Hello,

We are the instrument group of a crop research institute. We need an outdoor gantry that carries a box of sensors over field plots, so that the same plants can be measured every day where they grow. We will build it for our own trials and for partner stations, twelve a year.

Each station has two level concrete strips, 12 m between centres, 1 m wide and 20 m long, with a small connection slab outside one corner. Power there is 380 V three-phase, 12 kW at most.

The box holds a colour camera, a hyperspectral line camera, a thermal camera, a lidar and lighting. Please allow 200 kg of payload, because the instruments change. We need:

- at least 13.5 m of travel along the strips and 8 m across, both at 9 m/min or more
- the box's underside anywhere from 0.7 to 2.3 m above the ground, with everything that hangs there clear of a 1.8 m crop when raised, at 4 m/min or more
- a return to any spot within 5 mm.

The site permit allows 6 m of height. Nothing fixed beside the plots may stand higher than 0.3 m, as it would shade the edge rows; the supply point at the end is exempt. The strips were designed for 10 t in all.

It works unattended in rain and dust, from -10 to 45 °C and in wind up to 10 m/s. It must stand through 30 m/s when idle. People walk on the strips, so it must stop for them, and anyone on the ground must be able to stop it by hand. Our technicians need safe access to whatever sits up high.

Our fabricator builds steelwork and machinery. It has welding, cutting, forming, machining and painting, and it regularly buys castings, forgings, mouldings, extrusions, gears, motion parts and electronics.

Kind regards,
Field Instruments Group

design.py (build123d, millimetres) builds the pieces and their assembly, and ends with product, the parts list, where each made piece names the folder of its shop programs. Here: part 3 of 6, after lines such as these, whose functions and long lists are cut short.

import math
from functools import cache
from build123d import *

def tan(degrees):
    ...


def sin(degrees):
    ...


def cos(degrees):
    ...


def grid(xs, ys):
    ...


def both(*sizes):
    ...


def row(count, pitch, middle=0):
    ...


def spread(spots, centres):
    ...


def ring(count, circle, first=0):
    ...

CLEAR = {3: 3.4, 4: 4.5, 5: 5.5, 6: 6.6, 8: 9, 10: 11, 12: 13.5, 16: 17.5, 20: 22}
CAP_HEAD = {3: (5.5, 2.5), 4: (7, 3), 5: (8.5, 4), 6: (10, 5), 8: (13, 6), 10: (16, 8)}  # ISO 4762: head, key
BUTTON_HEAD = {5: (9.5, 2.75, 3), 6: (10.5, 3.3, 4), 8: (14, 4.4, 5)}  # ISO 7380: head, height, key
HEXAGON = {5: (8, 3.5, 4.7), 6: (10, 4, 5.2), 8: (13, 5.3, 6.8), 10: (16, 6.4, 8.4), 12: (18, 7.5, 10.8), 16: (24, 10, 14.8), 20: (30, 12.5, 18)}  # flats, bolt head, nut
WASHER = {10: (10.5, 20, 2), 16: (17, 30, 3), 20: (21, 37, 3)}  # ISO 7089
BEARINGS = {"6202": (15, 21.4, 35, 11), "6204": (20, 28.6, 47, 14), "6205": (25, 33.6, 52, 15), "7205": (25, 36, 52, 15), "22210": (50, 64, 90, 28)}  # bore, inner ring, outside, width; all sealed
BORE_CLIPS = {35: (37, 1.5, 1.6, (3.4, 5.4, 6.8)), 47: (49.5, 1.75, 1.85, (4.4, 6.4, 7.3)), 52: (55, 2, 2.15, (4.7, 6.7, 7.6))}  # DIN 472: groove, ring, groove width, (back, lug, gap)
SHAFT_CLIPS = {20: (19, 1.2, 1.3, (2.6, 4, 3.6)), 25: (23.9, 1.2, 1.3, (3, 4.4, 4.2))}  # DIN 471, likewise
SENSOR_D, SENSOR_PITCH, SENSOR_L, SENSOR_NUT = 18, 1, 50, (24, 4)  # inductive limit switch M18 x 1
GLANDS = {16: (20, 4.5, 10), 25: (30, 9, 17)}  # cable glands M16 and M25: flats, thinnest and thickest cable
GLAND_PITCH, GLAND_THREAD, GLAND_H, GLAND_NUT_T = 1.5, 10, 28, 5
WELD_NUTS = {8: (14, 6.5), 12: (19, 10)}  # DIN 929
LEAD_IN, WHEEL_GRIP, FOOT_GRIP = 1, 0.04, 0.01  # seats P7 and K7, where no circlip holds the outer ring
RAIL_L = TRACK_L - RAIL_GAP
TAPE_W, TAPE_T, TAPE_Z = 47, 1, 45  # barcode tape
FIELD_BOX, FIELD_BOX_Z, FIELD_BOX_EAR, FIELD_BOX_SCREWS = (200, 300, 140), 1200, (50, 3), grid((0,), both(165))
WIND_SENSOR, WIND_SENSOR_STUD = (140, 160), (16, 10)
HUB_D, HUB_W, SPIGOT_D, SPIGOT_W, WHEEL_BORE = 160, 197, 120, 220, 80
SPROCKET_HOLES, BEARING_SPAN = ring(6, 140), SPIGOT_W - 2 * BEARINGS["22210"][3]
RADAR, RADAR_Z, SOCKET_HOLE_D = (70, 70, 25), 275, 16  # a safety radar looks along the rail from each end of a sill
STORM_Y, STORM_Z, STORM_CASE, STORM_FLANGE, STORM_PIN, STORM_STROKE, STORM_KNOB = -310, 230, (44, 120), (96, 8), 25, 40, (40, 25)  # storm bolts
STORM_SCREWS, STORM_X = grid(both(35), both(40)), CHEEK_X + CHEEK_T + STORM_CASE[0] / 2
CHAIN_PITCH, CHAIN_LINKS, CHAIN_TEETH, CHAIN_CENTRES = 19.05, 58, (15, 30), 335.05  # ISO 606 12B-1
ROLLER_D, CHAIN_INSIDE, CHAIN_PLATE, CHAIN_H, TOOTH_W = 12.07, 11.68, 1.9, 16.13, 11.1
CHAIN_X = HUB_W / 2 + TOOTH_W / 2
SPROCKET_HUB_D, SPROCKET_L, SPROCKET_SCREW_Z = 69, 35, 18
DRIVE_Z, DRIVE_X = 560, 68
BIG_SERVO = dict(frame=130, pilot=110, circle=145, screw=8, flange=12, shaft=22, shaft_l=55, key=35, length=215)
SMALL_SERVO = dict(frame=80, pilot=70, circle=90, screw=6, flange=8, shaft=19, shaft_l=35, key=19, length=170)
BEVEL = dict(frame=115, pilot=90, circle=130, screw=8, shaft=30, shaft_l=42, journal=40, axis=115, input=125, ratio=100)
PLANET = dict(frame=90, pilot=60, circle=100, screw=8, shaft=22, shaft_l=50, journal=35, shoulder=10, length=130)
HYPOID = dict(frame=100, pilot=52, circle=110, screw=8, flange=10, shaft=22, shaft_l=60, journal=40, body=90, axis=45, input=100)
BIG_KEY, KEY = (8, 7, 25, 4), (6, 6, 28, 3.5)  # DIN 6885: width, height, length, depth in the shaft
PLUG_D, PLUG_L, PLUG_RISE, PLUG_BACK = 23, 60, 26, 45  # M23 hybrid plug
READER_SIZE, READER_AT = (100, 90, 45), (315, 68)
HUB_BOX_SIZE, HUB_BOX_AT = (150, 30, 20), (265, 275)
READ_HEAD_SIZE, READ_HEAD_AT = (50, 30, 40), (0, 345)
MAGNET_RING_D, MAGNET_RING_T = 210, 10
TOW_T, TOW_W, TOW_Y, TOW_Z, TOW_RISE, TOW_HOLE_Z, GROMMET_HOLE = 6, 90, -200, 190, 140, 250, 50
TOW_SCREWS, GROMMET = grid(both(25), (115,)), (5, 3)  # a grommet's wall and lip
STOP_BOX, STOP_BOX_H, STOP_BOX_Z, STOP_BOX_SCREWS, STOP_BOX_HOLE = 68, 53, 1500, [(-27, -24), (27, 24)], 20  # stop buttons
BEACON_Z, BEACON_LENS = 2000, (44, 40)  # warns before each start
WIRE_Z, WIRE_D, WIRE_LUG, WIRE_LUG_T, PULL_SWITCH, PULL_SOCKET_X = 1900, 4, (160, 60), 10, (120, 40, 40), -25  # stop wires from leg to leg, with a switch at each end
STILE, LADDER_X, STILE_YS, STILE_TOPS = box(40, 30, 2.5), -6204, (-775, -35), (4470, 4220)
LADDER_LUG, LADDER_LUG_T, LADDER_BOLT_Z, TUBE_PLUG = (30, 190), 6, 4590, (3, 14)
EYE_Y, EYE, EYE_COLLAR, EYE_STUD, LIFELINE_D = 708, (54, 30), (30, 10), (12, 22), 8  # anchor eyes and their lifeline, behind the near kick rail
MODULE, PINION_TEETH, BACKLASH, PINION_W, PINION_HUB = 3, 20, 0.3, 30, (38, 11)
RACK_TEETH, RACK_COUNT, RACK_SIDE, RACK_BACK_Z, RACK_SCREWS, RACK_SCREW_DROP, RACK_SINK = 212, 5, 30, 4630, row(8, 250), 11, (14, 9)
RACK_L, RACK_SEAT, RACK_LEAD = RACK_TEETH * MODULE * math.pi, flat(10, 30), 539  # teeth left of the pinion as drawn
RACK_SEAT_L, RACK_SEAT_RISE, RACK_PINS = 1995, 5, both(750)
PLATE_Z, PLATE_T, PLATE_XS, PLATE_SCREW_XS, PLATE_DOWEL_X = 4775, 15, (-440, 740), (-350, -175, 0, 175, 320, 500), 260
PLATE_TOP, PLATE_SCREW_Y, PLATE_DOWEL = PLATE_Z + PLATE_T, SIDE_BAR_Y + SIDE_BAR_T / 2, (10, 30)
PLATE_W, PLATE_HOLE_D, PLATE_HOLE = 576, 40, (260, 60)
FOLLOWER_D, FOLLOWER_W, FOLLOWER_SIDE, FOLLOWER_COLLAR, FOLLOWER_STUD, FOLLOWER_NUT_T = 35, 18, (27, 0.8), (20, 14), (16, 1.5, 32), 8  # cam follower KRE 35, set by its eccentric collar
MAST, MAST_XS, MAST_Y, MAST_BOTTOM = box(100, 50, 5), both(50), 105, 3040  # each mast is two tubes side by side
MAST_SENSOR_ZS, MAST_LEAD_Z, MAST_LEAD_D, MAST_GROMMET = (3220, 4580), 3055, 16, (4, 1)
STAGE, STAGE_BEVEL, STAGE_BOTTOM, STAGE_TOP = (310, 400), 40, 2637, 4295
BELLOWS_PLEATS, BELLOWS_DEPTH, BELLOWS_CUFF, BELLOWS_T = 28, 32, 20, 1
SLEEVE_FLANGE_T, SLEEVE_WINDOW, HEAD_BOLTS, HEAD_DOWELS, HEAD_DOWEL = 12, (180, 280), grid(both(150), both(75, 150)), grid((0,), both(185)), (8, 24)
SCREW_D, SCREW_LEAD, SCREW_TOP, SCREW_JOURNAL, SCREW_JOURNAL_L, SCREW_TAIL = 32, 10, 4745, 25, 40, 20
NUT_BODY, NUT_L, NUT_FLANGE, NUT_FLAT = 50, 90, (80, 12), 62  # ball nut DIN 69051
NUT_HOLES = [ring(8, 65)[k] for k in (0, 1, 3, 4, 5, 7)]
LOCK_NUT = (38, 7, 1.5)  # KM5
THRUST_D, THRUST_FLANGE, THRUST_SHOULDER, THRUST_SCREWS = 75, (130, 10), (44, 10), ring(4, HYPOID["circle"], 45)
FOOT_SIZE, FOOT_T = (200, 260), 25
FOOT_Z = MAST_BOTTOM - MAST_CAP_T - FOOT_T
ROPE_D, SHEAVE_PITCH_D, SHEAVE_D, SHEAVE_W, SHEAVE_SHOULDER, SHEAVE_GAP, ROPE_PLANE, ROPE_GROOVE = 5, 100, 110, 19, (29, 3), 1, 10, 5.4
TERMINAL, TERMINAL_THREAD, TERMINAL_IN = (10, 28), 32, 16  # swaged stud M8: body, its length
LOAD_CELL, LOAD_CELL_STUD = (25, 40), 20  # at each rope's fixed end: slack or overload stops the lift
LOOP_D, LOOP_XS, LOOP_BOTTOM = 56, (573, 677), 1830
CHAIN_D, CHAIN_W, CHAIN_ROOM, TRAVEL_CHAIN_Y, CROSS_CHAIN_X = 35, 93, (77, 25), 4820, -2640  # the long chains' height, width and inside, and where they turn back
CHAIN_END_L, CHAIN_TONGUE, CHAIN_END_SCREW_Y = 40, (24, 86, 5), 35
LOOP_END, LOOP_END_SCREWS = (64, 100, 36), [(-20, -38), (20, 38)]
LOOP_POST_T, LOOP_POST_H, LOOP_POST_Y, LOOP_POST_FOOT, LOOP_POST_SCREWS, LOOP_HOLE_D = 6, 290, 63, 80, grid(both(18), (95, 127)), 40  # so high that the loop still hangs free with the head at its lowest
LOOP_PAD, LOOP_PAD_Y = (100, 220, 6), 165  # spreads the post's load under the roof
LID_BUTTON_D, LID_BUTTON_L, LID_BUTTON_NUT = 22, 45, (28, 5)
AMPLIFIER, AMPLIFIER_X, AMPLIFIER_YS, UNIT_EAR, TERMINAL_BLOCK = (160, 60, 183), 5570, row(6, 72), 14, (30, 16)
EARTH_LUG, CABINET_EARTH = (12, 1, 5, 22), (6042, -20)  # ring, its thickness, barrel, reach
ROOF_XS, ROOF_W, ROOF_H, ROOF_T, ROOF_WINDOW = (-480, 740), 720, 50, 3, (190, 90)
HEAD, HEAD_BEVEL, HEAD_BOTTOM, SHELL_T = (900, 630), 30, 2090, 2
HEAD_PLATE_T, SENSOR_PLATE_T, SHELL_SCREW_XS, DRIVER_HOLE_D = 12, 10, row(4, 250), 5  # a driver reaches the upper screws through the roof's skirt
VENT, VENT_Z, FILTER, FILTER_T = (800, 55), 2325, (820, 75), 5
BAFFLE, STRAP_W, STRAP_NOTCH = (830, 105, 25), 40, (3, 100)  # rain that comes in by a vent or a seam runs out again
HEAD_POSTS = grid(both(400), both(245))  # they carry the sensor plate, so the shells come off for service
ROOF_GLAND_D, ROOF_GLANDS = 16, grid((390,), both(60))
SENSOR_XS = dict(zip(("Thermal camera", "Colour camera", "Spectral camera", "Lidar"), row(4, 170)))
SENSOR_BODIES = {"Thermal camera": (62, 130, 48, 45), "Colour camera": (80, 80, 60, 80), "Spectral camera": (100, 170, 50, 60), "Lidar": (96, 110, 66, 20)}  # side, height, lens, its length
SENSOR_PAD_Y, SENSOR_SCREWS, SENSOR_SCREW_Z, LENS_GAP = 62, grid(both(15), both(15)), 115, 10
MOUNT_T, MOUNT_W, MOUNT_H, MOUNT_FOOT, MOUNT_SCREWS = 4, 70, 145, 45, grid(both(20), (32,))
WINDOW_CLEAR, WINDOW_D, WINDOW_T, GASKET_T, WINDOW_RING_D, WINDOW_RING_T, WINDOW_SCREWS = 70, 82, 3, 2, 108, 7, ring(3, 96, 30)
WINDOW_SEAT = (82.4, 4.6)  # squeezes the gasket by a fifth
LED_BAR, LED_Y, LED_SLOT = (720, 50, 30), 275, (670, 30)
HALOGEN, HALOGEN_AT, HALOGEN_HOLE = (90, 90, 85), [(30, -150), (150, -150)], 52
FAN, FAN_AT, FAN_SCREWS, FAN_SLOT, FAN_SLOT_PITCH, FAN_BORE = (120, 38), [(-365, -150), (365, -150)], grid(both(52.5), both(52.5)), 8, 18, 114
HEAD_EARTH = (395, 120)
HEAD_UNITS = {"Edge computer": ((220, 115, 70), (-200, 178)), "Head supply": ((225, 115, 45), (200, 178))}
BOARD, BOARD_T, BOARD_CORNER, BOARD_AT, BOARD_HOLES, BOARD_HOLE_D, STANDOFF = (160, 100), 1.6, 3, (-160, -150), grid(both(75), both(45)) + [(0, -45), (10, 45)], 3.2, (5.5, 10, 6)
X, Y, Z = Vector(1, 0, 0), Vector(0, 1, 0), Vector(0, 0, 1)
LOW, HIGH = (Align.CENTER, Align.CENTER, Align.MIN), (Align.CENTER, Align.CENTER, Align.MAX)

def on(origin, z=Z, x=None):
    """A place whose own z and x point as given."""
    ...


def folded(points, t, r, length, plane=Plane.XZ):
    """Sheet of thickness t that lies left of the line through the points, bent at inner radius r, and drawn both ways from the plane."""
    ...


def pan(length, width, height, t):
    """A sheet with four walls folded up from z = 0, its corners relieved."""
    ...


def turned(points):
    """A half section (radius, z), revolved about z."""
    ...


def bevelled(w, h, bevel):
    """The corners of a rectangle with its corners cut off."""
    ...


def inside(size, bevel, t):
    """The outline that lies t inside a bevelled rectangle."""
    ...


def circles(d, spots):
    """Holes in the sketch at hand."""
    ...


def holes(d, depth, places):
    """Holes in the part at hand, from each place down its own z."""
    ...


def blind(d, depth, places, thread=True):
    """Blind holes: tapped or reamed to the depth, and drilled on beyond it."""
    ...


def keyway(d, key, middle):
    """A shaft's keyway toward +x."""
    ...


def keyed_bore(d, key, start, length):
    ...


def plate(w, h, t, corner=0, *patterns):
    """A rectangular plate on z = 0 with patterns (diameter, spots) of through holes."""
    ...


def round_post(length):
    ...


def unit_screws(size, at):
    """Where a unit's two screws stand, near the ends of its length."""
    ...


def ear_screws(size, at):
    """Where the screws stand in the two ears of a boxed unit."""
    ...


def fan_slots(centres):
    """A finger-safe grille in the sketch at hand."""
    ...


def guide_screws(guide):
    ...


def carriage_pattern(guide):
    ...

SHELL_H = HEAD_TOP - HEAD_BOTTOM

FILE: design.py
def make_head_roof():
    """Drawn as it is folded, its skirts upward; it goes on turned over."""
    middle = sum(ROOF_XS) / 2
    with BuildPart() as roof:
        add(pan(ROOF_XS[1] - ROOF_XS[0], ROOF_W, ROOF_H, ROOF_T))
        with BuildSketch():
            with Locations((sum(LOOP_XS) / 2 - middle, 0)):
                RectangleRounded(*ROOF_WINDOW, 15)
        extrude(amount=ROOF_T, mode=Mode.SUBTRACT)
        for d, spots in ((CLEAR[10], HEAD_BOLTS), (CLEAR[8], HEAD_DOWELS + HEAD_POSTS), (ROOF_GLAND_D + 0.5, ROOF_GLANDS), (CLEAR[6], [(LOOP_XS[1] + x, y) for x, y in LOOP_POST_SCREWS])):
            holes(d, ROOF_T, [(x - middle, -y, ROOF_T) for x, y in spots])
        holes(DRIVER_HOLE_D, ROOF_T, [on((x - middle, side * ROOF_W / 2, ROOF_T + HEAD_PLATE_T / 2), Y * side) for side in (-1, 1) for x in SHELL_SCREW_XS])
    return roof.part


def make_loop_post():
    with BuildPart() as post:
        add(folded([(-LOOP_END[1] / 2, LOOP_POST_H), (LOOP_POST_Y, LOOP_POST_H), (LOOP_POST_Y, 0), (LOOP_POST_Y + LOOP_POST_FOOT, 0)], LOOP_POST_T, 2 * LOOP_POST_T, LOOP_END[0], Plane.YZ))
        holes(LOOP_HOLE_D, LOOP_POST_T, [(0, 0, LOOP_POST_H + LOOP_POST_T)])
        holes(CLEAR[6], LOOP_POST_T, [(x, y, LOOP_POST_H + LOOP_POST_T) for x, y in LOOP_END_SCREWS])
        holes(CLEAR[6], LOOP_POST_T, [(x, y, LOOP_POST_T) for x, y in LOOP_POST_SCREWS])
    return post.part


def make_loop_pad():
    return plate(*LOOP_PAD, 10, (6, [(x, y - LOOP_PAD_Y) for x, y in LOOP_POST_SCREWS]))


def head_floor(t, *patterns):
    """A plate that fills the shell, with the shell's tapped holes in its long edges."""
    with BuildPart() as part:
        with BuildSketch() as outline:
            Polygon(*inside(HEAD, HEAD_BEVEL, SHELL_T), align=None)
            fillet(outline.vertices(), 2 * SHELL_T)
            for d, spots in ((CLEAR[8], HEAD_POSTS), *patterns):
                circles(d, spots)
        extrude(amount=t)
        blind(5, 10, [on((x, side * (HEAD[1] / 2 - SHELL_T), t / 2), Y * side) for side in (-1, 1) for x in SHELL_SCREW_XS])
    return part.part


def make_head_plate():
    return head_floor(HEAD_PLATE_T, (CLEAR[10], HEAD_BOLTS), (HEAD_DOWEL[0], HEAD_DOWELS), (ROOF_GLAND_D, ROOF_GLANDS))


HEAD_POST_L = SHELL_H - HEAD_PLATE_T - SENSOR_PLATE_T


def make_head_post():
    return round_post(HEAD_POST_L)


WINDOWS = grid(SENSOR_XS.values(), (0,))
LED_AT = grid((0,), both(LED_Y))
LAMP_SCREWS = [p for size, spots in ((LED_BAR, LED_AT), (HALOGEN, HALOGEN_AT)) for at in spots for p in unit_screws(size, at)]
MOUNT_FEET = spread(MOUNT_SCREWS, grid(SENSOR_XS.values(), (SENSOR_PAD_Y,)))
HEAD_UNIT_SCREWS = [p for size, at in HEAD_UNITS.values() for p in ear_screws(size, at)]


def make_sensor_plate():
    with BuildPart() as part:
        add(head_floor(SENSOR_PLATE_T, (WINDOW_CLEAR, WINDOWS), (HALOGEN_HOLE, HALOGEN_AT), (CLEAR[6], LAMP_SCREWS), (6, [HEAD_EARTH]), (5, MOUNT_FEET), (3, spread(BOARD_HOLES, [BOARD_AT])),
                       (4, spread(WINDOW_SCREWS, WINDOWS) + spread(FAN_SCREWS, FAN_AT) + HEAD_UNIT_SCREWS)))
        with BuildSketch() as openings:
            Rectangle(*HEAD)
            with Locations(*LED_AT):
                SlotOverall(*LED_SLOT, mode=Mode.SUBTRACT)
            with Locations(*grid(both(HEAD[0] / 2 - SHELL_T), (0,))):
                Rectangle(2 * STRAP_NOTCH[0], STRAP_NOTCH[1], mode=Mode.SUBTRACT)
            fan_slots(FAN_AT)
        extrude(openings.sketch, amount=SENSOR_PLATE_T, mode=Mode.INTERSECT)
    return part.part


def make_head_shell():
    corners, y = bevelled(*HEAD, HEAD_BEVEL), HEAD[1] / 2
    with BuildPart() as shell:
        add(folded([(-HEAD[0] / 2, 0), *corners[6:], *corners[:2], (HEAD[0] / 2, 0)], SHELL_T, SHELL_T, SHELL_H, Plane.XY.offset(SHELL_H / 2)))
        with BuildSketch(Plane.XZ.offset(y)):
            with Locations((0, VENT_Z - HEAD_BOTTOM)):
                RectangleRounded(*VENT, 6)
            with Locations(*grid(SHELL_SCREW_XS, (SENSOR_PLATE_T / 2, SHELL_H - HEAD_PLATE_T / 2))):
                Circle(CLEAR[5] / 2)
        extrude(amount=-SHELL_T, mode=Mode.SUBTRACT)
    return shell.part


def make_vent_baffle():
    """A pocket behind the vent, open at the top: its back on z = 0, its floor on y = 0."""
    (w, h, depth), t = BAFFLE, SHELL_T
    with BuildPart() as baffle:
        add(folded([(0, depth), (0, 0), (h, 0)], t, t, w - 5 * t, Plane.YZ))
        add(folded([(-w / 2, depth), (-w / 2, 0), (w / 2, 0), (w / 2, depth)], t, t, h - 2.5 * t, Plane.XZ.offset(-(h + 2.5 * t) / 2)))
    return baffle.part


STRAP_L = SHELL_H - HEAD_PLATE_T - SHELL_T


def make_seam_strap():
    return plate(STRAP_W, STRAP_L, SHELL_T, 3)


def make_filter_mat():
    return plate(*FILTER, FILTER_T, 5)


def make_sensor_mount():
    with BuildPart() as mount:
        add(folded([(0, MOUNT_H), (0, 0), (MOUNT_FOOT, 0)], MOUNT_T, MOUNT_T, MOUNT_W, Plane.YZ))
        holes(CLEAR[5], MOUNT_T, [(x, y, MOUNT_T) for x, y in MOUNT_SCREWS])
        with BuildSketch(Plane.XZ):
            with Locations(*spread(SENSOR_SCREWS, [(0, SENSOR_SCREW_Z)])):
                SlotCenterToCenter(MOUNT_T, CLEAR[4], rotation=90)  # for the sensor's height
        extrude(amount=-MOUNT_T, mode=Mode.SUBTRACT)
    return mount.part


def make_window_ring():
    seat, depth, r, c = WINDOW_SEAT[0] / 2, WINDOW_SEAT[1], WINDOW_RING_D / 2, LEAD_IN / 2
    with BuildPart() as cell:
        add(turned([(seat + c, 0), (r, 0), (r, WINDOW_RING_T), (WINDOW_CLEAR / 2, WINDOW_RING_T), (WINDOW_CLEAR / 2, depth), (seat, depth), (seat, c)]))
        holes(CLEAR[4], WINDOW_RING_T, [(x, y, WINDOW_RING_T) for x, y in WINDOW_SCREWS])
    return cell.part


def make_window_gasket():
    with BuildPart() as gasket:
        with BuildSketch():
            Circle(WINDOW_D / 2)
            circles(WINDOW_CLEAR, [(0, 0)])
        extrude(amount=GASKET_T)
    return gasket.part


def make_trigger_board():
    return plate(*BOARD, BOARD_T, BOARD_CORNER, (BOARD_HOLE_D, BOARD_HOLES))


# ---- Bought: fasteners, bearings and power transmission

def draw_shank(d, length):
    add(turned([(0, 0), (0, -length), (0.4 * d, -length), (d / 2, 0.1 * d - length), (d / 2, 0)]))


def draw_socket(key, top, depth):
    with BuildSketch(Plane.XY.offset(top)) as socket:
        RegularPolygon(key / 2, 6, major_radius=False)
    extrude(socket.sketch, amount=-depth, mode=Mode.SUBTRACT)


def hexagon(flats, height, bore=0, start=0):
    with BuildPart() as part:
        with BuildSketch(Plane.XY.offset(start)):
            RegularPolygon(flats / 2, 6, major_radius=False)
            if bore:
                circles(bore, [(0, 0)])
        extrude(amount=height)
    return part.part


def make_cap_screw(d, length):
    with BuildPart() as screw:
        Cylinder(CAP_HEAD[d][0] / 2, d, align=LOW)
        draw_shank(d, length)
        draw_socket(CAP_HEAD[d][1], d, 0.55 * d)
    return screw.part


def make_button_screw(d, length):
    head, height, key = BUTTON_HEAD[d]
    with BuildPart() as screw:
        add(turned([(0, 0), (head / 2, 0), (head / 2, 0.15 * height), (0.42 * head, 0.55 * height), (0.3 * head + 0.2, height), (0, height)]))
        draw_shank(d, length)
        draw_socket(key, height, 0.6 * height)
    return screw.part


def make_bolt(d, length):
    with BuildPart() as bolt:
        add(hexagon(*HEXAGON[d][:2]))
        draw_shank(d, length)
    return bolt.part


def make_set_screw(d, length):
    with BuildPart() as screw:
        draw_shank(d, length)
        draw_socket(d / 2, 0, 0.6 * d)
    return screw.part


def make_nut(d):
    return hexagon(HEXAGON[d][0], HEXAGON[d][2], d)


def annulus(bore, d, height, start=0):
    return turned([(bore / 2, start), (d / 2, start), (d / 2, start + height), (bore / 2, start + height)])


def make_washer(d):
    return annulus(*WASHER[d])


def make_dowel(d, length):
    return turned([(0, 0), (0.4 * d, 0), (d / 2, d / 10), (d / 2, length - d / 10), (0.4 * d, length), (0, length)])


def make_inner_ring(name):
    bore, shoulder, _, width = BEARINGS[name]
    return annulus(bore, shoulder, width)


def make_outer_ring(name):
    _, shoulder, d, width = BEARINGS[name]
    race, face = shoulder / 2 + 0.02, d / 2 - (d - shoulder) / 5
    return turned([(race, 0.3), (face, 0.3), (face, 0), (d / 2, 0), (d / 2, width), (face, width), (face, width - 0.3), (race, width - 0.3)])


def make_bore_circlip(d):
    groove, t, _, (back, lug, gap) = BORE_CLIPS[d]
    outer, eye = groove / 2, 2.5
    reach, across = outer - lug + eye, gap / 2 + eye
    turn = math.degrees(math.asin(across / reach))
    with BuildPart() as clip:
        with BuildSketch() as outline:
            Circle(outer + back)
            circles(2 * (outer - 0.8 * back), [(0, -0.2 * back)])
            with Locations(Rot(0, 0, turn) * Pos(-gap / 4, -outer)):
                Rectangle(2 * eye + gap / 2, 2 * lug)
            mirror(about=Plane.YZ)
            Circle(outer, mode=Mode.INTERSECT)
            Rectangle(gap, groove, align=(Align.CENTER, Align.MAX), mode=Mode.SUBTRACT)
            fillet(outline.vertices(), 0.2 * back)
            circles(eye, grid(both(across), (-reach * cos(turn),)))
        extrude(amount=t)
    return clip.part


def make_shaft_circlip(d):
    groove, t, _, (back, lug, gap) = SHAFT_CLIPS[d]
    inner, eye = groove / 2, 2
    across = gap / 2 + eye
    with BuildPart() as clip:
        with BuildSketch() as outline:
            with Locations((0, 0.2 * back)):
                Circle(inner + 0.8 * back)
            with Locations(*grid(both(across), (-0.6 * inner,))):
                Rectangle(2 * eye, inner + lug, align=(Align.CENTER, Align.MAX))
            Circle(inner + lug, mode=Mode.INTERSECT)
            Circle(inner, mode=Mode.SUBTRACT)
            Rectangle(gap, inner + 2 * lug, align=(Align.CENTER, Align.MAX), mode=Mode.SUBTRACT)
            fillet(outline.vertices(), 0.15 * back)
            circles(eye, grid(both(across), (-math.sqrt((inner + lug - eye) ** 2 - across ** 2),)))
        extrude(amount=t)
    return clip.part


def make_key(key):
    with BuildPart() as part:
        with BuildSketch():
            SlotOverall(key[2], key[0])
        extrude(amount=key[1])
    return part.part


def make_buffer(size):
    d, height, thread, stud = size
    with BuildPart() as buffer:
        Cylinder(d / 2, height, align=LOW)
        fillet(buffer.edges().group_by(Axis.Z)[-1], d / 10)
        draw_shank(thread, stud)
    return buffer.part


def chain_radius(teeth):
    return CHAIN_PITCH / 2 / sin(180 / teeth)


def sprocket(teeth):
    """Teeth about z = 0, a gap toward +x."""
    pitch, seat = chain_radius(teeth), 0.51 * ROLLER_D
    tip = pitch + 0.2 * CHAIN_PITCH
    with BuildPart() as disc:
        with BuildSketch(mode=Mode.PRIVATE) as gap:
            with BuildLine():
                mouth, flank = (pitch - seat * cos(62), seat * sin(62)), (tip + 1, 0.52 * CHAIN_PITCH)
                ThreePointArc(mouth, (pitch - seat, 0), (mouth[0], -mouth[1]))
                Polyline((mouth[0], -mouth[1]), (flank[0], -flank[1]), flank, mouth)
            make_face()
        with BuildSketch():
            Circle(tip)
            with PolarLocations(0, teeth):
                add(gap.sketch, mode=Mode.SUBTRACT)
        extrude(amount=TOOTH_W / 2, both=True)
    return disc.part


def make_drive_sprocket():
    with BuildPart() as disc:
        add(sprocket(CHAIN_TEETH[0]))
        Cylinder(SPROCKET_HUB_D / 2, SPROCKET_L - TOOTH_W / 2, align=LOW)
        keyed_bore(BEVEL["shaft"], BIG_KEY, -TOOTH_W, 2 * SPROCKET_L)
        holes(6, SPROCKET_HUB_D / 2, [on((SPROCKET_HUB_D / 2, 0, SPROCKET_SCREW_Z), X)])
    return disc.part


def make_wheel_sprocket():
    with BuildPart() as disc:
        add(sprocket(CHAIN_TEETH[1]))
        holes(SPIGOT_D + 0.1, TOOTH_W, [(0, 0, TOOTH_W / 2)])
        holes(CLEAR[8], TOOTH_W, [(x, y, TOOTH_W / 2) for x, y in SPROCKET_HOLES])
    return disc.part


def chain_pins():
    """The pins, clockwise from the top of the small sprocket at the origin; the wheel's lies along +x."""
    (n1, n2), (r1, r2), centres = CHAIN_TEETH, map(chain_radius, CHAIN_TEETH), CHAIN_CENTRES
    a = math.degrees(math.asin((r1 - r2) / centres))
    run, wrap = centres * cos(a) / CHAIN_PITCH, n2 * (0.5 - a / 180)
    pins = []
    for s in range(CHAIN_LINKS):
        if s < run:
            pins.append(Vector(r1 * sin(a), r1 * cos(a)) + Vector(cos(a), -sin(a)) * s * CHAIN_PITCH)
        elif s < run + wrap:
            pins.append(Vector(centres, 0) + Vector(0, r2).rotate(Axis.Z, -a - (s - run) * 360 / n2))
        elif s < 2 * run + wrap:
            pins.append(Vector(centres + r2 * sin(a), -r2 * cos(a)) - Vector(cos(a), sin(a)) * (s - run - wrap) * CHAIN_PITCH)
        else:
            pins.append(Vector(0, -r1).rotate(Axis.Z, a - (s - 2 * run - wrap) * 360 / n1))
    return pins


def make_roller_chain():
    pins = chain_pins()
    links = [Location((p + q) / 2, (0, 0, math.degrees(math.atan2(q.Y - p.Y, q.X - p.X)))) for p, q in zip(pins, pins[1:] + pins[:1])]
    with BuildPart() as chain:
        for layer in (0, 1):
            with BuildSketch(*[Plane.XY.offset(z - CHAIN_PLATE / 2) for z in both(CHAIN_INSIDE / 2 + (layer + 0.5) * CHAIN_PLATE + layer / 10)]):
                with Locations(*links[layer::2]):
                    SlotCenterToCenter(CHAIN_PITCH, CHAIN_H)
            extrude(amount=CHAIN_PLATE)
        with Locations(*pins):
            Cylinder(ROLLER_D / 2, CHAIN_INSIDE + 3 * CHAIN_PLATE)
    return chain.part


def make_rack():
    """Its back on z = 0, its teeth downward, along +x from the middle of a gap."""
    pitch, tip, root = math.pi * MODULE, -RACK_SIDE, 2.25 * MODULE - RACK_SIDE
    top, foot = pitch / 4 - MODULE * tan(20), pitch / 4 + 1.25 * MODULE * tan(20)
    teeth = [((k + 0.5) * pitch + u, z) for k in range(RACK_TEETH) for u, z in ((-foot, root), (-top, tip), (top, tip), (foot, root))]
    with BuildPart() as rack:
        extrude(Face(Wire.make_polygon([(x, 0, z) for x, z in [(0, 0), (0, root), *teeth, (RACK_L, root), (RACK_L, 0)]])), amount=RACK_SIDE, dir=Y)
        places = [on((RACK_L / 2 + x, RACK_SIDE, -RACK_SCREW_DROP), Y) for x in RACK_SCREWS]
        holes(CLEAR[8], RACK_SIDE, places)
        holes(*RACK_SINK, places)
        holes(PLATE_DOWEL[0], RACK_SIDE, [on((RACK_L / 2 + x, RACK_SIDE, -RACK_SCREW_DROP), Y) for x in RACK_PINS])
    return rack.part


def make_pinion():
    pitch = MODULE * PINION_TEETH / 2
    base, root, tip = pitch * cos(20), pitch - 1.25 * MODULE, pitch + MODULE
    involute = lambda r: math.degrees(math.tan(math.acos(base / r)) - math.acos(base / r))
    half = math.degrees((math.pi * MODULE / 2 - BACKLASH) / 2 / pitch) + involute(pitch)
    flank = [Vector(r, 0).rotate(Axis.Z, involute(r) - half) for r in (base + (tip - base) * (k / 6) ** 1.5 for k in range(7))]
    with BuildPart() as pinion:
        with BuildSketch(mode=Mode.PRIVATE) as tooth:
            with BuildLine():
                Polyline((0, 0), flank[0])
                Spline(*flank)
                RadiusArc(flank[-1], (tip * cos(half - involute(tip)), tip * sin(half - involute(tip))), -tip)
                Spline(*[(p.X, -p.Y) for p in flank[::-1]])
                Polyline((flank[0].X, -flank[0].Y), (0, 0))
            make_face()
        with BuildSketch(Plane.XY.offset(PINION_HUB[1])):
            Circle(root)
            with PolarLocations(0, PINION_TEETH):
                add(tooth.sketch)
        extrude(amount=PINION_W)
        Cylinder(PINION_HUB[0] / 2, PINION_HUB[1], align=LOW)
        chamfer(pinion.edges().group_by(Axis.Z)[0], LEAD_IN / 2)
        keyed_bore(PLANET["shaft"], KEY, 0, PINION_HUB[1] + PINION_W)
    return pinion.part


FOLLOWER_RACE = FOLLOWER_SIDE[0] - 5


def make_follower_stud():
    """z = 0 bears on the trolley; the roller lies above, the collar and thread below."""
    (side, t), (collar_d, collar_l), (d, _, length) = FOLLOWER_SIDE, FOLLOWER_COLLAR, FOLLOWER_STUD
    race, collar_r, top = FOLLOWER_RACE / 2, collar_d / 2 - 0.02, FOLLOWER_W + 2 * t
    with BuildPart() as stud:
        add(turned([(0, -length), (d / 2 - 1, -length), (d / 2, 1 - length), (d / 2, -collar_l), (collar_r, -collar_l), (collar_r, 0), (side / 2, 0), (side / 2, t), (race, t),
                    (race, top - t), (side / 2, top - t), (side / 2, top), (0, top)]))
        draw_socket(8, top, 6)
    return stud.part


def make_follower_roller():
    return annulus(FOLLOWER_RACE + 0.04, FOLLOWER_D, FOLLOWER_W - 0.1, FOLLOWER_SIDE[1] + 0.05)


def make_follower_nut():
    return hexagon(HEXAGON[FOLLOWER_STUD[0]][0], FOLLOWER_NUT_T, FOLLOWER_STUD[0])


def guide_section(guide, play):
    w, n, h = guide["w"] / 2 + play, guide["waist"] / 2 + play, guide["h"]
    half = [(w, 0), (w, 0.45 * h), (n, 0.58 * h), (n, 0.68 * h), (w, 0.8 * h), (w, h + play)]
    Polygon(*half, *[(-u, v) for u, v in half[::-1]], align=None)


def make_guide_rail(guide):
    """Along z, its foot on y = 0."""
    with BuildPart() as rail:
        with BuildSketch():
            guide_section(guide, 0)
        extrude(amount=guide["length"])
        places = [on((0, guide["h"], z), Y) for z in guide_screws(guide)]
        holes(CLEAR[guide["screw"]], guide["h"], places)
        holes(CAP_HEAD[guide["screw"]][0] + 0.8, guide["sink"], places)
    return rail.part


def carriage_holes(guide):
    return [on((u, guide["height"], v), Y) for u, v in carriage_pattern(guide)]

def make_carriage(guide):
    (length, width), depth = guide["block"], guide["height"] - guide["gap"]
    with BuildPart() as block:
        with Locations((0, guide["gap"], 0)):
            Box(width, depth, 0.7 * length, align=(Align.CENTER, Align.MIN, Align.CENTER))
            Box(width - 2, depth - 1, length, align=(Align.CENTER, Align.MIN, Align.CENTER))
        with BuildSketch():
            guide_section(guide, 0.05)
        extrude(amount=length, both=True, mode=Mode.SUBTRACT)
        holes(guide["tap"], guide["deep"], carriage_holes(guide))
    return block.part


SCREW_L = SCREW_TOP - FOOT_Z - FOOT_T
SCREW_END = SCREW_JOURNAL_L + HYPOID["shaft_l"]
SCREW_KEY_Z = SCREW_END - KEY[2] / 2 - 6


def make_ball_screw():
    """z = 0 is the shoulder under the thrust bearings."""
    journal, end, (groove, _, slot, _) = SCREW_JOURNAL / 2, HYPOID["shaft"] / 2, SHAFT_CLIPS[25]
    clip, tail = -SCREW_L - BEARINGS["6205"][3], -SCREW_L - SCREW_TAIL
    with BuildPart() as screw:
        add(turned([(0, tail), (journal - 0.5, tail), (journal, tail + 0.5), (journal, clip - slot), (groove / 2, clip - slot), (groove / 2, clip), (journal, clip), (journal, -SCREW_L),
                    (SCREW_D / 2, -SCREW_L), (SCREW_D / 2, 0), (journal, 0), (journal, SCREW_JOURNAL_L), (end, SCREW_JOURNAL_L), (end, SCREW_END - 0.5), (end - 0.5, SCREW_END), (0, SCREW_END)]))
        keyway(HYPOID["shaft"], KEY, SCREW_KEY_Z)
    return screw.part


def make_ball_nut():
    with BuildPart() as nut:
        with BuildSketch():
            Circle(NUT_FLANGE[0] / 2)
            Rectangle(NUT_FLANGE[0], NUT_FLAT, mode=Mode.INTERSECT)
            circles(CLEAR[8], NUT_HOLES)
        extrude(amount=-NUT_FLANGE[1])
        Cylinder(NUT_BODY / 2 - 0.02, NUT_L - NUT_FLANGE[1], align=LOW)
        Cylinder(SCREW_D / 2, 2 * NUT_L, mode=Mode.SUBTRACT)
    return nut.part


def make_lock_nut():
    with BuildPart() as nut:
        add(annulus(SCREW_JOURNAL, LOCK_NUT[0], LOCK_NUT[1]))
        with PolarLocations(LOCK_NUT[0] / 2, 4):
            Box(4, 5, 2 * LOCK_NUT[1], mode=Mode.SUBTRACT)
    return nut.part


def make_rope_terminal(length):
    with BuildPart() as stud:
        add(hexagon(*TERMINAL))
        draw_shank(8, length)
        holes(ROPE_D, TERMINAL[1] - 4, [(0, 0, TERMINAL[1])])
    return stud.part


def make_load_cell():
    with BuildPart() as cell:
        Cylinder(LOAD_CELL[0] / 2, LOAD_CELL[1], align=LOW)
        with Locations(*[(0, y, 0) for y in both(LOAD_CELL[0] - 2)]):
            Box(LOAD_CELL[0], LOAD_CELL[0], 12, align=LOW, mode=Mode.SUBTRACT)  # spanner flats
        draw_shank(8, LOAD_CELL_STUD)
        holes(8, TERMINAL_IN + 2, [(0, 0, LOAD_CELL[1])])
    return cell.part


def make_bellows():
    """From its cuff round the top of the middle stage up to its flange under the trolley plate."""
    folds, top = 2 * BELLOWS_PLEATS, PLATE_Z - STAGE_TOP - BELLOWS_T
    levels = [(-BELLOWS_CUFF, 0)] + [(top * k / folds, BELLOWS_DEPTH * (k % 2)) for k in range(folds + 1)]
    with BuildPart() as bellows:
        for skin, mode in ((BELLOWS_T, Mode.ADD), (0, Mode.SUBTRACT)):
            loft([Face(Wire.make_polygon([(x, y, z) for x, y in inside(STAGE, STAGE_BEVEL, depth - skin)])) for z, depth in levels], ruled=True, mode=mode)
        with BuildSketch(Plane.XY.offset(top)):
            for depth, mode in ((-BELLOWS_T, Mode.ADD), (BELLOWS_CUFF, Mode.SUBTRACT)):
                Polygon(*inside(STAGE, STAGE_BEVEL, depth), align=None, mode=mode)
        extrude(amount=BELLOWS_T)
    return bellows.part


# ---- Bought: servos and reducers, each with its flange face on z = 0 and its shaft along +z

def rotor_profile(servo, play=0):
    shaft, core, length = servo["shaft"] / 2 + play, 0.27 * servo["frame"] + 10 * play, servo["length"]
    front, back = -0.15 * length + play, -0.6 * length - play
    return [(0, 12 - length - play), (shaft, 12 - length - play), (shaft, back), (core, back), (core, front), (shaft, front), (shaft, servo["shaft_l"]), (0, servo["shaft_l"])]


def socket_at(servo):
    return on((0, servo["frame"] / 2 + PLUG_RISE - PLUG_D / 2, PLUG_BACK - servo["length"]), -Z)


def make_servo(servo):
    frame, length = servo["frame"], servo["length"]
    with BuildPart() as motor:
        with BuildSketch():
            RectangleRounded(frame, frame, 6)
            circles(CLEAR[servo["screw"]], ring(4, servo["circle"], 45))
        extrude(amount=-servo["flange"])
        Cylinder(servo["pilot"] / 2 - 0.02, 3, align=LOW)
        with BuildSketch():
            Polygon(*bevelled(frame, frame, frame - (servo["circle"] / 2 - servo["screw"] - 1) * math.sqrt(2)), align=None)
            Circle(servo["circle"] / 2 - servo["screw"] + 10, mode=Mode.INTERSECT)
        extrude(amount=-0.8 * length)
        Cylinder(0.42 * frame, length, align=HIGH)  # encoder cover
        with Locations(socket_at(servo)):
            with Locations((0, PLUG_D / 4, 0)):
                Box(PLUG_D + 4, 1.5 * PLUG_D + 4, PLUG_D + 4, align=HIGH)
            Cylinder(PLUG_D / 2, 12, align=LOW)
        add(turned(rotor_profile(servo, 0.03)), mode=Mode.SUBTRACT)
    return motor.part


def make_rotor(servo):
    with BuildPart() as rotor:
        add(turned(rotor_profile(servo)))
        keyway(servo["shaft"], KEY, servo["key"])
    return rotor.part


def make_motor_plug():
    return turned([(0, 12), (PLUG_D / 2, 12), (PLUG_D / 2, 2), (PLUG_D / 2 + 1.5, 2), (PLUG_D / 2 + 1.5, 24), (PLUG_D / 2, 26), (PLUG_D / 2, PLUG_L - 10), (8, PLUG_L), (0, PLUG_L)])


def input_profile(servo, reach, play=0):
    """The keyed hub for the servo's shaft and the first gear's shaft, from the servo's face."""
    hub, stem, top = servo["shaft"] + play, servo["shaft"] / 2 + play, servo["shaft_l"] + 8 + play
    return [(0, 6 - play), (hub, 6 - play), (hub, top), (stem, top), (stem, reach + play), (0, reach + play)]


def make_reducer_input(servo, reach):
    with BuildPart() as hub:
        add(turned(input_profile(servo, reach)))
        keyed_bore(servo["shaft"], KEY, 0, servo["shaft_l"] + 1)
    return hub.part


def output_profile(unit, shoulder, back, play=0):
    journal, carrier, shaft = unit["journal"] / 2 + play, CARRIER_R + play, unit["shaft"] / 2
    return [(0, back - play), (carrier, back - play), (carrier, play - CARRIER_DEPTH), (journal, play - CARRIER_DEPTH), (journal, shoulder), (shaft, shoulder),
            (shaft, unit["shaft_l"] - 0.5), (shaft - 0.5, unit["shaft_l"]), (0, unit["shaft_l"])]


CARRIER_R, CARRIER_DEPTH, CARRIER_L, SUN_L, HYPOID_PILOT_L = 32, 35, 30, 20, 4
PINION_L = PINION_HUB[1] + PINION_W
PLANET_KEY_Z, HYPOID_Z = PLANET["shoulder"] + PINION_L / 2 - 1, PLATE_TOP + THRUST_FLANGE[1]
BEVEL_SHOULDER, BEVEL_KEY_Z = CHAIN_X + TOOTH_W / 2 - SPROCKET_L - DRIVE_X, 24
BEVEL_INPUT, PLANET_INPUT = on((0, -BEVEL["input"], -BEVEL["axis"]), Y, -Z), Pos(0, 0, -PLANET["length"])
BEVEL_REACH, PLANET_REACH = BEVEL["input"] - CARRIER_R - 1, PLANET["length"] - CARRIER_DEPTH - CARRIER_L + SUN_L
HYPOID_INPUT, HYPOID_REACH = on((-HYPOID["input"], 0, HYPOID["axis"]), X, -Z), HYPOID["input"] - CARRIER_R - 0.5


def tapped_at(unit, face, depth):
    return [(unit["screw"], depth, face * Pos(x, y)) for x, y in ring(4, unit["circle"], 45)]


BEVEL_TAPS = tapped_at(BEVEL, Location(), 15) + tapped_at(BIG_SERVO, BEVEL_INPUT * Rot(180, 0, 0), 15)
PLANET_TAPS = tapped_at(PLANET, Location(), 15) + tapped_at(SMALL_SERVO, PLANET_INPUT * Rot(180, 0, 0), 12)
HYPOID_TAPS = tapped_at(SMALL_SERVO, HYPOID_INPUT * Rot(180, 0, 0), 12)


def draw_flange(unit):
    with BuildSketch() as square:
        RectangleRounded(unit["frame"], unit["frame"], 6)
    extrude(square.sketch, amount=-20)
    Cylinder(unit["pilot"] / 2, 5, align=LOW)


def draw_reducer(servo, face, reach, output, taps):
    """What all kinds share: the motor adaptor, and the rooms for the shafts."""
    with Locations(face):
        Box(servo["frame"], servo["frame"], 18, align=LOW)
        Cylinder(servo["pilot"] / 2, 4, align=LOW, mode=Mode.SUBTRACT)
        Cylinder(servo["shaft"] / 2 + 3, 8, align=LOW, mode=Mode.SUBTRACT)
        add(turned(input_profile(servo, reach, 0.03)), mode=Mode.SUBTRACT)
    add(turned(output), mode=Mode.SUBTRACT)
    for d, depth, place in taps:
        holes(d, depth, [place])


def make_bevel_reducer():
    side = BEVEL["frame"]
    with BuildPart() as case:
        Cylinder(side / 2 - 3, BEVEL["axis"], align=HIGH)
        with Locations((0, 0, -BEVEL["axis"])):
            Box(side, side, side)
        with Locations(BEVEL_INPUT):
            Cylinder(side / 2 - 6, BEVEL["input"], align=LOW)
        draw_flange(BEVEL)
        draw_reducer(BIG_SERVO, BEVEL_INPUT, BEVEL_REACH, output_profile(BEVEL, BEVEL_SHOULDER, -BEVEL["axis"] - CARRIER_L, 0.03), BEVEL_TAPS)
    return case.part


def make_bevel_output():
    with BuildPart() as shaft:
        add(turned(output_profile(BEVEL, BEVEL_SHOULDER, -BEVEL["axis"] - CARRIER_L)))
        keyway(BEVEL["shaft"], BIG_KEY, BEVEL_KEY_Z)
    return shaft.part


def make_planet_reducer():
    with BuildPart() as case:
        Cylinder(SMALL_SERVO["frame"] / 2 + 3, PLANET["length"] - 18, align=HIGH)
        draw_flange(PLANET)
        draw_reducer(SMALL_SERVO, PLANET_INPUT, PLANET_REACH, output_profile(PLANET, PLANET["shoulder"], -CARRIER_DEPTH - CARRIER_L, 0.03), PLANET_TAPS)
    return case.part


def make_planet_output():
    with BuildPart() as shaft:
        add(turned(output_profile(PLANET, PLANET["shoulder"], -CARRIER_DEPTH - CARRIER_L)))
        keyway(PLANET["shaft"], KEY, PLANET_KEY_Z)
        holes(8, 20, [(0, 0, PLANET["shaft_l"])])
        holes(SMALL_SERVO["shaft"] + 1, SUN_L + 0.5, [on((0, 0, -CARRIER_DEPTH - CARRIER_L), -Z)])  # room for the sun gear
    return shaft.part


def hollow_profile(play=0):
    """The lift reducer's hollow shaft and its gear; the flange lies on z = 0 and the case above."""
    journal, gear, middle = HYPOID["journal"] / 2 + play, CARRIER_R + play, HYPOID["axis"]
    low, high, top = middle - CARRIER_L / 2 - play, middle + CARRIER_L / 2 + play, 2 * middle - 5 + play
    return [(0, -HYPOID_PILOT_L), (journal, -HYPOID_PILOT_L), (journal, low), (gear, low), (gear, high), (journal, high), (journal, top), (0, top)]


def make_hypoid_reducer():
    with BuildPart() as case:
        add(plate(HYPOID["frame"], HYPOID["frame"], HYPOID["flange"], 6, (CLEAR[HYPOID["screw"]], THRUST_SCREWS)))
        Cylinder(HYPOID["pilot"] / 2 - 0.02, HYPOID_PILOT_L, align=HIGH)
        Cylinder(HYPOID["body"] / 2, 2 * HYPOID["axis"], align=LOW)
        with Locations(HYPOID_INPUT):
            Cylinder(HYPOID["body"] / 3, HYPOID["input"], align=LOW)
        draw_reducer(SMALL_SERVO, HYPOID_INPUT, HYPOID_REACH, hollow_profile(0.03), HYPOID_TAPS)
    return case.part


def make_hypoid_output():
    with BuildPart() as shaft:
        add(turned(hollow_profile()))
        keyed_bore(HYPOID["shaft"], KEY, -HYPOID_PILOT_L, HYPOID["shaft_l"])
    return shaft.part


# ---- Bought: electrics and optics

def make_barcode_tape():
    return plate(TAPE_W, RAIL_L, TAPE_T)


def make_limit_switch():
    """Its sensing face on z = 0, its cable end above."""
    return turned([(0, 0), (SENSOR_D / 2 - 1, 0), (SENSOR_D / 2, 1), (SENSOR_D / 2, SENSOR_L - 5), (4, SENSOR_L), (0, SENSOR_L)])


def make_switch_nut():
    return hexagon(*SENSOR_NUT, SENSOR_D)


def make_gland(d):
    flats, _, bore = GLANDS[d]
    with BuildPart() as gland:
        add(hexagon(flats, 7))
        add(turned([(0, -GLAND_THREAD), (d / 2, -GLAND_THREAD), (d / 2, 7), (d / 2 + 1.5, 10), (d / 2 + 1.5, GLAND_H - 5), (bore / 2 + 1.5, GLAND_H), (0, GLAND_H)]))
        Cylinder(bore / 2, 3 * GLAND_H, mode=Mode.SUBTRACT)
    return gland.part


def make_gland_nut(d):
    return hexagon(GLANDS[d][0], GLAND_NUT_T, d)


def grommet(hole, t, section=GROMMET):
    groove, (wall, lip) = hole / 2, section
    return turned([(groove - wall, -lip), (groove + lip, -lip), (groove + lip, 0), (groove, 0), (groove, t), (groove + lip, t), (groove, t + lip), (groove - wall, t + lip)])


def make_grommet():
    return grommet(GROMMET_HOLE, TOW_T)


def make_plate_grommet():
    return grommet(PLATE_HOLE_D, PLATE_T)


def make_mast_grommet():
    return grommet(MAST_LEAD_D, MAST["wall"], MAST_GROMMET)


def make_weld_nut(d):
    return hexagon(*WELD_NUTS[d], d)


EYE_Z = EYE_COLLAR[1] + EYE[1] / 2 + 2


def make_anchor_eye():
    """Its ring lies across x."""
    with BuildPart() as eye:
        Cylinder(EYE_COLLAR[0] / 2, EYE_COLLAR[1], align=LOW)
        with Locations(on((0, 0, EYE_Z), X, Z)):
            Torus(sum(EYE) / 4, (EYE[0] - EYE[1]) / 4)
        draw_shank(*EYE_STUD)
    return eye.part


def make_storm_bolt():
    """Its flange on z = 0, its pin along y."""
    (side, height), (width, t) = STORM_CASE, STORM_FLANGE
    with BuildPart() as case:
        add(plate(width, height, t, 4, (CLEAR[10], STORM_SCREWS)))
        Box(side, height, side, align=LOW)
        Cylinder(6, SOCKET_L, align=HIGH)  # of the position switch
        holes(STORM_PIN, height, [on((0, height / 2, side / 2), Y)])
    return case.part


def make_storm_pin():
    """Drawn up into its rest position, its tip on z = 0."""
    r, (knob, high), top = STORM_PIN / 2, STORM_KNOB, STORM_CASE[1] + STORM_STROKE
    return turned([(0, 0), (r - 2, 0), (r, 4), (r, top), (knob / 2, top), (knob / 2, top + high - 5), (knob / 2 - 5, top + high), (0, top + high)])


def make_earth_lug():
    d, t, barrel, reach = EARTH_LUG
    with BuildPart() as lug:
        with BuildSketch():
            Circle(d / 2)
            Rectangle(reach, barrel - t, align=(Align.MAX, Align.CENTER))
            circles(CLEAR[6], [(0, 0)])
        extrude(amount=t)
        with Locations(on((-reach, 0, (barrel + t) / 2), X)):
            Cylinder(barrel / 2, reach - d, align=LOW)
    return lug.part


def make_tube_plug():
    w, h, wall, r = (STILE[size] for size in ("w", "h", "wall", "r"))
    with BuildPart() as plug:
        add(plate(w, h, TUBE_PLUG[0], r))
        with BuildSketch():
            RectangleRounded(w - 2 * wall, h - 2 * wall, r - wall)
            Rectangle(w - 4 * wall, h - 4 * wall, mode=Mode.SUBTRACT)
        extrude(amount=-TUBE_PLUG[1])
    return plug.part


def small_unit(size, screw, through, sockets=()):
    """A sensor's or splitter's case on z = 0 with two screw holes, and M12 sockets at the places given."""
    with BuildPart() as case:
        with BuildSketch():
            RectangleRounded(size[0], size[1], 4)
        extrude(amount=size[2])
        holes(CLEAR[screw] if through else screw, size[2] if through else 10, [on((x, y, 0), -Z) for x, y in unit_screws(size, (0, 0))])
        for place in sockets:
            with Locations(place):
                Cylinder(6, SOCKET_L, align=LOW)
    return case.part


SOCKET_L = 12
HUB_SOCKETS = [Pos(x, 0, HUB_BOX_SIZE[2]) for x in row(6, 20)]
READER_SOCKET, READ_HEAD_SOCKET = on((0, READER_SIZE[1] / 2, READER_SIZE[2] / 2), Y), on((READ_HEAD_SIZE[0] / 2, 0, READ_HEAD_SIZE[2] / 2), X)


def make_barcode_reader():
    with BuildPart() as reader:
        add(small_unit(READER_SIZE, 5, False, [READER_SOCKET]))
        with Locations((0, TAPE_Z - READER_AT[1], READER_SIZE[2])):
            Box(60, 24, 2, mode=Mode.SUBTRACT)  # window
    return reader.part


def make_read_head():
    return small_unit(READ_HEAD_SIZE, 5, False, [READ_HEAD_SOCKET])


def make_splitter():
    return small_unit(HUB_BOX_SIZE, 4, True, HUB_SOCKETS)


def make_safety_radar():
    return small_unit(RADAR, 4, True, [on((0, 0, 0), -Z)])


def make_pull_switch():
    """The wire pulls at its end toward +x; the lead leaves from its top."""
    return small_unit(PULL_SWITCH, 6, True, [on((PULL_SWITCH[0] / 2, 0, PULL_SWITCH[2] / 2), X), Pos(PULL_SOCKET_X, 0, PULL_SWITCH[2])])


def make_magnet_ring():
    with BuildPart() as disc:
        add(annulus(SPIGOT_D + 0.1, MAGNET_RING_D, MAGNET_RING_T))
        holes(CLEAR[8], MAGNET_RING_T, [(x, y, MAGNET_RING_T) for x, y in SPROCKET_HOLES])
    return disc.part


STOP_BOX_FLOOR = 4


def wall_box():
    with BuildPart() as case:
        add(plate(STOP_BOX, STOP_BOX, STOP_BOX_H, 6, (CLEAR[4], STOP_BOX_SCREWS)))
        holes(9, STOP_BOX_H - STOP_BOX_FLOOR, [(x, y, STOP_BOX_H) for x, y in STOP_BOX_SCREWS])
    return case.part


def make_stop_box():
    with BuildPart() as case:
        add(wall_box())
        holes(22, 20, [(0, 0, STOP_BOX_H)])
    return case.part


def make_beacon():
    with BuildPart() as beacon:
        add(wall_box())
        with Locations((0, 0, STOP_BOX_H)):
            Cylinder(BEACON_LENS[0] / 2, BEACON_LENS[1], align=LOW)
        fillet(beacon.edges().group_by(Axis.Z)[-1], BEACON_LENS[0] / 3)
    return beacon.part


def make_wind_sensor():
    """Two discs on a stem, with the measuring gap between them."""
    (d, height), stem = WIND_SENSOR, 20
    with BuildPart() as sensor:
        add(turned([(0, 0), (stem, 0), (stem, height / 2), (d / 2, height - 60), (d / 2, height - 50), (stem / 2, height - 50), (stem / 2, height - 20), (d / 2, height - 20), (d / 2, height - 10), (0, height)]))
        draw_shank(*WIND_SENSOR_STUD)
    return sensor.part


def make_stop_button():
    return turned([(0, -20), (11, -20), (11, 0), (14, 0), (14, 14), (20, 14), (20, 22), (15, 28), (0, 29)])


def make_lid_stop_button():
    r = LID_BUTTON_D / 2
    return turned([(0, -LID_BUTTON_L), (r - 2, -LID_BUTTON_L), (r - 2, -12), (r, -12), (r, 0), (15, 0), (15, 14), (20, 14), (20, 22), (15, 28), (0, 29)])


def make_lid_button_nut():
    return hexagon(*LID_BUTTON_NUT, LID_BUTTON_D)


def make_boxed_unit(size):
    """A cased unit with a screw ear at each end, cooling slots, and its terminals on top toward +x."""
    length, width, height = size
    with BuildPart() as unit:
        add(plate(length + 2 * UNIT_EAR, width, 2, 3, (CLEAR[4], ear_screws(size, (0, 0)))))
        Box(length, width, height, align=LOW)
        with Locations((length / 2, 0, height)):
            Box(TERMINAL_BLOCK[0], width - 6, TERMINAL_BLOCK[1], align=(Align.MAX, Align.CENTER, Align.MIN))
        with Locations(*[(x, 0, height) for x in row(int(length - TERMINAL_BLOCK[0]) // 14, 12, -TERMINAL_BLOCK[0] / 2)]):
            Box(5, width - 10, 6, mode=Mode.SUBTRACT)
    return unit.part


def make_field_box():
    """Its back on z = 0, y upward."""
    width, height, depth = FIELD_BOX
    with BuildPart() as case:
        add(plate(FIELD_BOX_EAR[0], height + 4 * UNIT_EAR, FIELD_BOX_EAR[1], 3, (CLEAR[6], FIELD_BOX_SCREWS)))
        Box(width, height, depth, align=LOW)
        with Locations((0, height / 6, depth)):
            Cylinder(28, 8, align=LOW)
            Box(14, 56, 28, align=LOW)  # isolator
        with Locations((0, -height / 4, depth)):
            Cylinder(14, 10, align=LOW)  # reset button
        with Locations(on((0, -height / 2, depth - 40), -Y)):
            Cylinder(32, 60, align=LOW)  # inlet
    return case.part


def make_chain_end():
    """About its screws; the chain leaves toward +x, and the leads over the tongue."""
    with BuildPart() as block:
        add(plate(*CHAIN_TONGUE, 0, (CLEAR[5], grid((0,), both(CHAIN_END_SCREW_Y)))))
        with BuildSketch(Plane.YZ.offset(CHAIN_TONGUE[0] / 2)):
            with Locations((0, CHAIN_D / 2)):
                RectangleRounded(CHAIN_W, CHAIN_D, 3)
                Rectangle(*CHAIN_ROOM, mode=Mode.SUBTRACT)
        extrude(amount=CHAIN_END_L)
    return block.part


LEAD_HOLE_D = 18


def make_loop_end():
    with BuildPart() as block:
        add(plate(*LOOP_END, 4, (CLEAR[6], LOOP_END_SCREWS), (LOOP_D + 1, [(0, 0)])))
        holes(LEAD_HOLE_D, LOOP_END[1] / 2, [on((0, -LOOP_END[1] / 2, LOOP_END[2] / 2), -Y)])
    return block.part


SENSOR_TAPS = [on((x, SENSOR_PAD_Y, SENSOR_SCREW_Z + z), Y) for x, z in SENSOR_SCREWS]
SENSOR_SOCKET_YS = both(15)


def sensor_top(name):
    return LENS_GAP + SENSOR_BODIES[name][3] + SENSOR_BODIES[name][1]


def make_sensor(name):
    """Looking down through its window at the origin."""
    side, height, lens, length = SENSOR_BODIES[name]
    with BuildPart() as sensor:
        with BuildSketch(Plane.XY.offset(LENS_GAP + length)):
            RectangleRounded(side, side, 8)
        extrude(amount=height)
        add(turned([(0, LENS_GAP + 4), (lens / 2 - 5, LENS_GAP + 4), (lens / 2 - 3, LENS_GAP), (lens / 2, LENS_GAP), (lens / 2, LENS_GAP + 0.6 * length),
                    (lens / 2 - 4, LENS_GAP + 0.7 * length), (lens / 2 - 4, LENS_GAP + length), (0, LENS_GAP + length)]))
        with Locations((0, 0, SENSOR_SCREW_Z)):
            Box(44, SENSOR_PAD_Y, 44, align=(Align.CENTER, Align.MIN, Align.CENTER))
        holes(4, 10, SENSOR_TAPS)
        with Locations(*[(0, y, sensor_top(name)) for y in SENSOR_SOCKET_YS]):
            Cylinder(6, SOCKET_L, align=LOW)
    return sensor.part


def make_window():
    return turned([(0, 0), (WINDOW_D / 2, 0), (WINDOW_D / 2, WINDOW_T), (0, WINDOW_T)])


def lamp_taps(size):
    return [on((x, y, 0), -Z) for x, y in unit_screws(size, (0, 0))]


def make_lamp(size, cups):
    with BuildPart() as lamp:
        add(plate(*size, 4))
        with Locations(*[(x, 0, 0) for x in row(cups, (size[0] - 60) / cups)]):
            Cone(0.3 * size[1], 0.1 * size[1], size[2] / 3, align=LOW, mode=Mode.SUBTRACT)  # reflectors
        holes(6, 14, lamp_taps(size))
        with Locations((0, 0, size[2])):
            Cylinder(6, SOCKET_L, align=LOW)
    return lamp.part


def make_fan():
    side, depth = FAN
    with BuildPart() as fan:
        add(plate(side, side, depth, 6, (CLEAR[4], FAN_SCREWS), (FAN_BORE, [(0, 0)])))
        Cylinder(26, depth - 2, align=LOW)
        with PolarLocations(0, 2, 45, 180):
            Box(FAN_BORE + 2, 5, 4, align=LOW)  # struts
        with Locations(*[Rot(0, 0, k * 72) * Pos(38, 0, depth / 2 + 2) * Rot(35, 0, 0) for k in range(5)]):
            Box(32, 34, 1.5)  # blades
    return fan.part


def make_standoff():
    with BuildPart() as post:
        add(hexagon(*STANDOFF[:2]))
        draw_shank(3, STANDOFF[2])
        holes(3, 7, [(0, 0, STANDOFF[1])])
    return post.part


# ---- Where each copy stands, what it moves with, how it is joined, and the order of assembly

PLACES, BODIES, JOINS, JOINTS, COUPLES, STOPS, GROUPS = {}, {"ground": []}, [], [], [], [], []


def xyz(vector):
    return [round(v, 4) + 0 for v in vector]
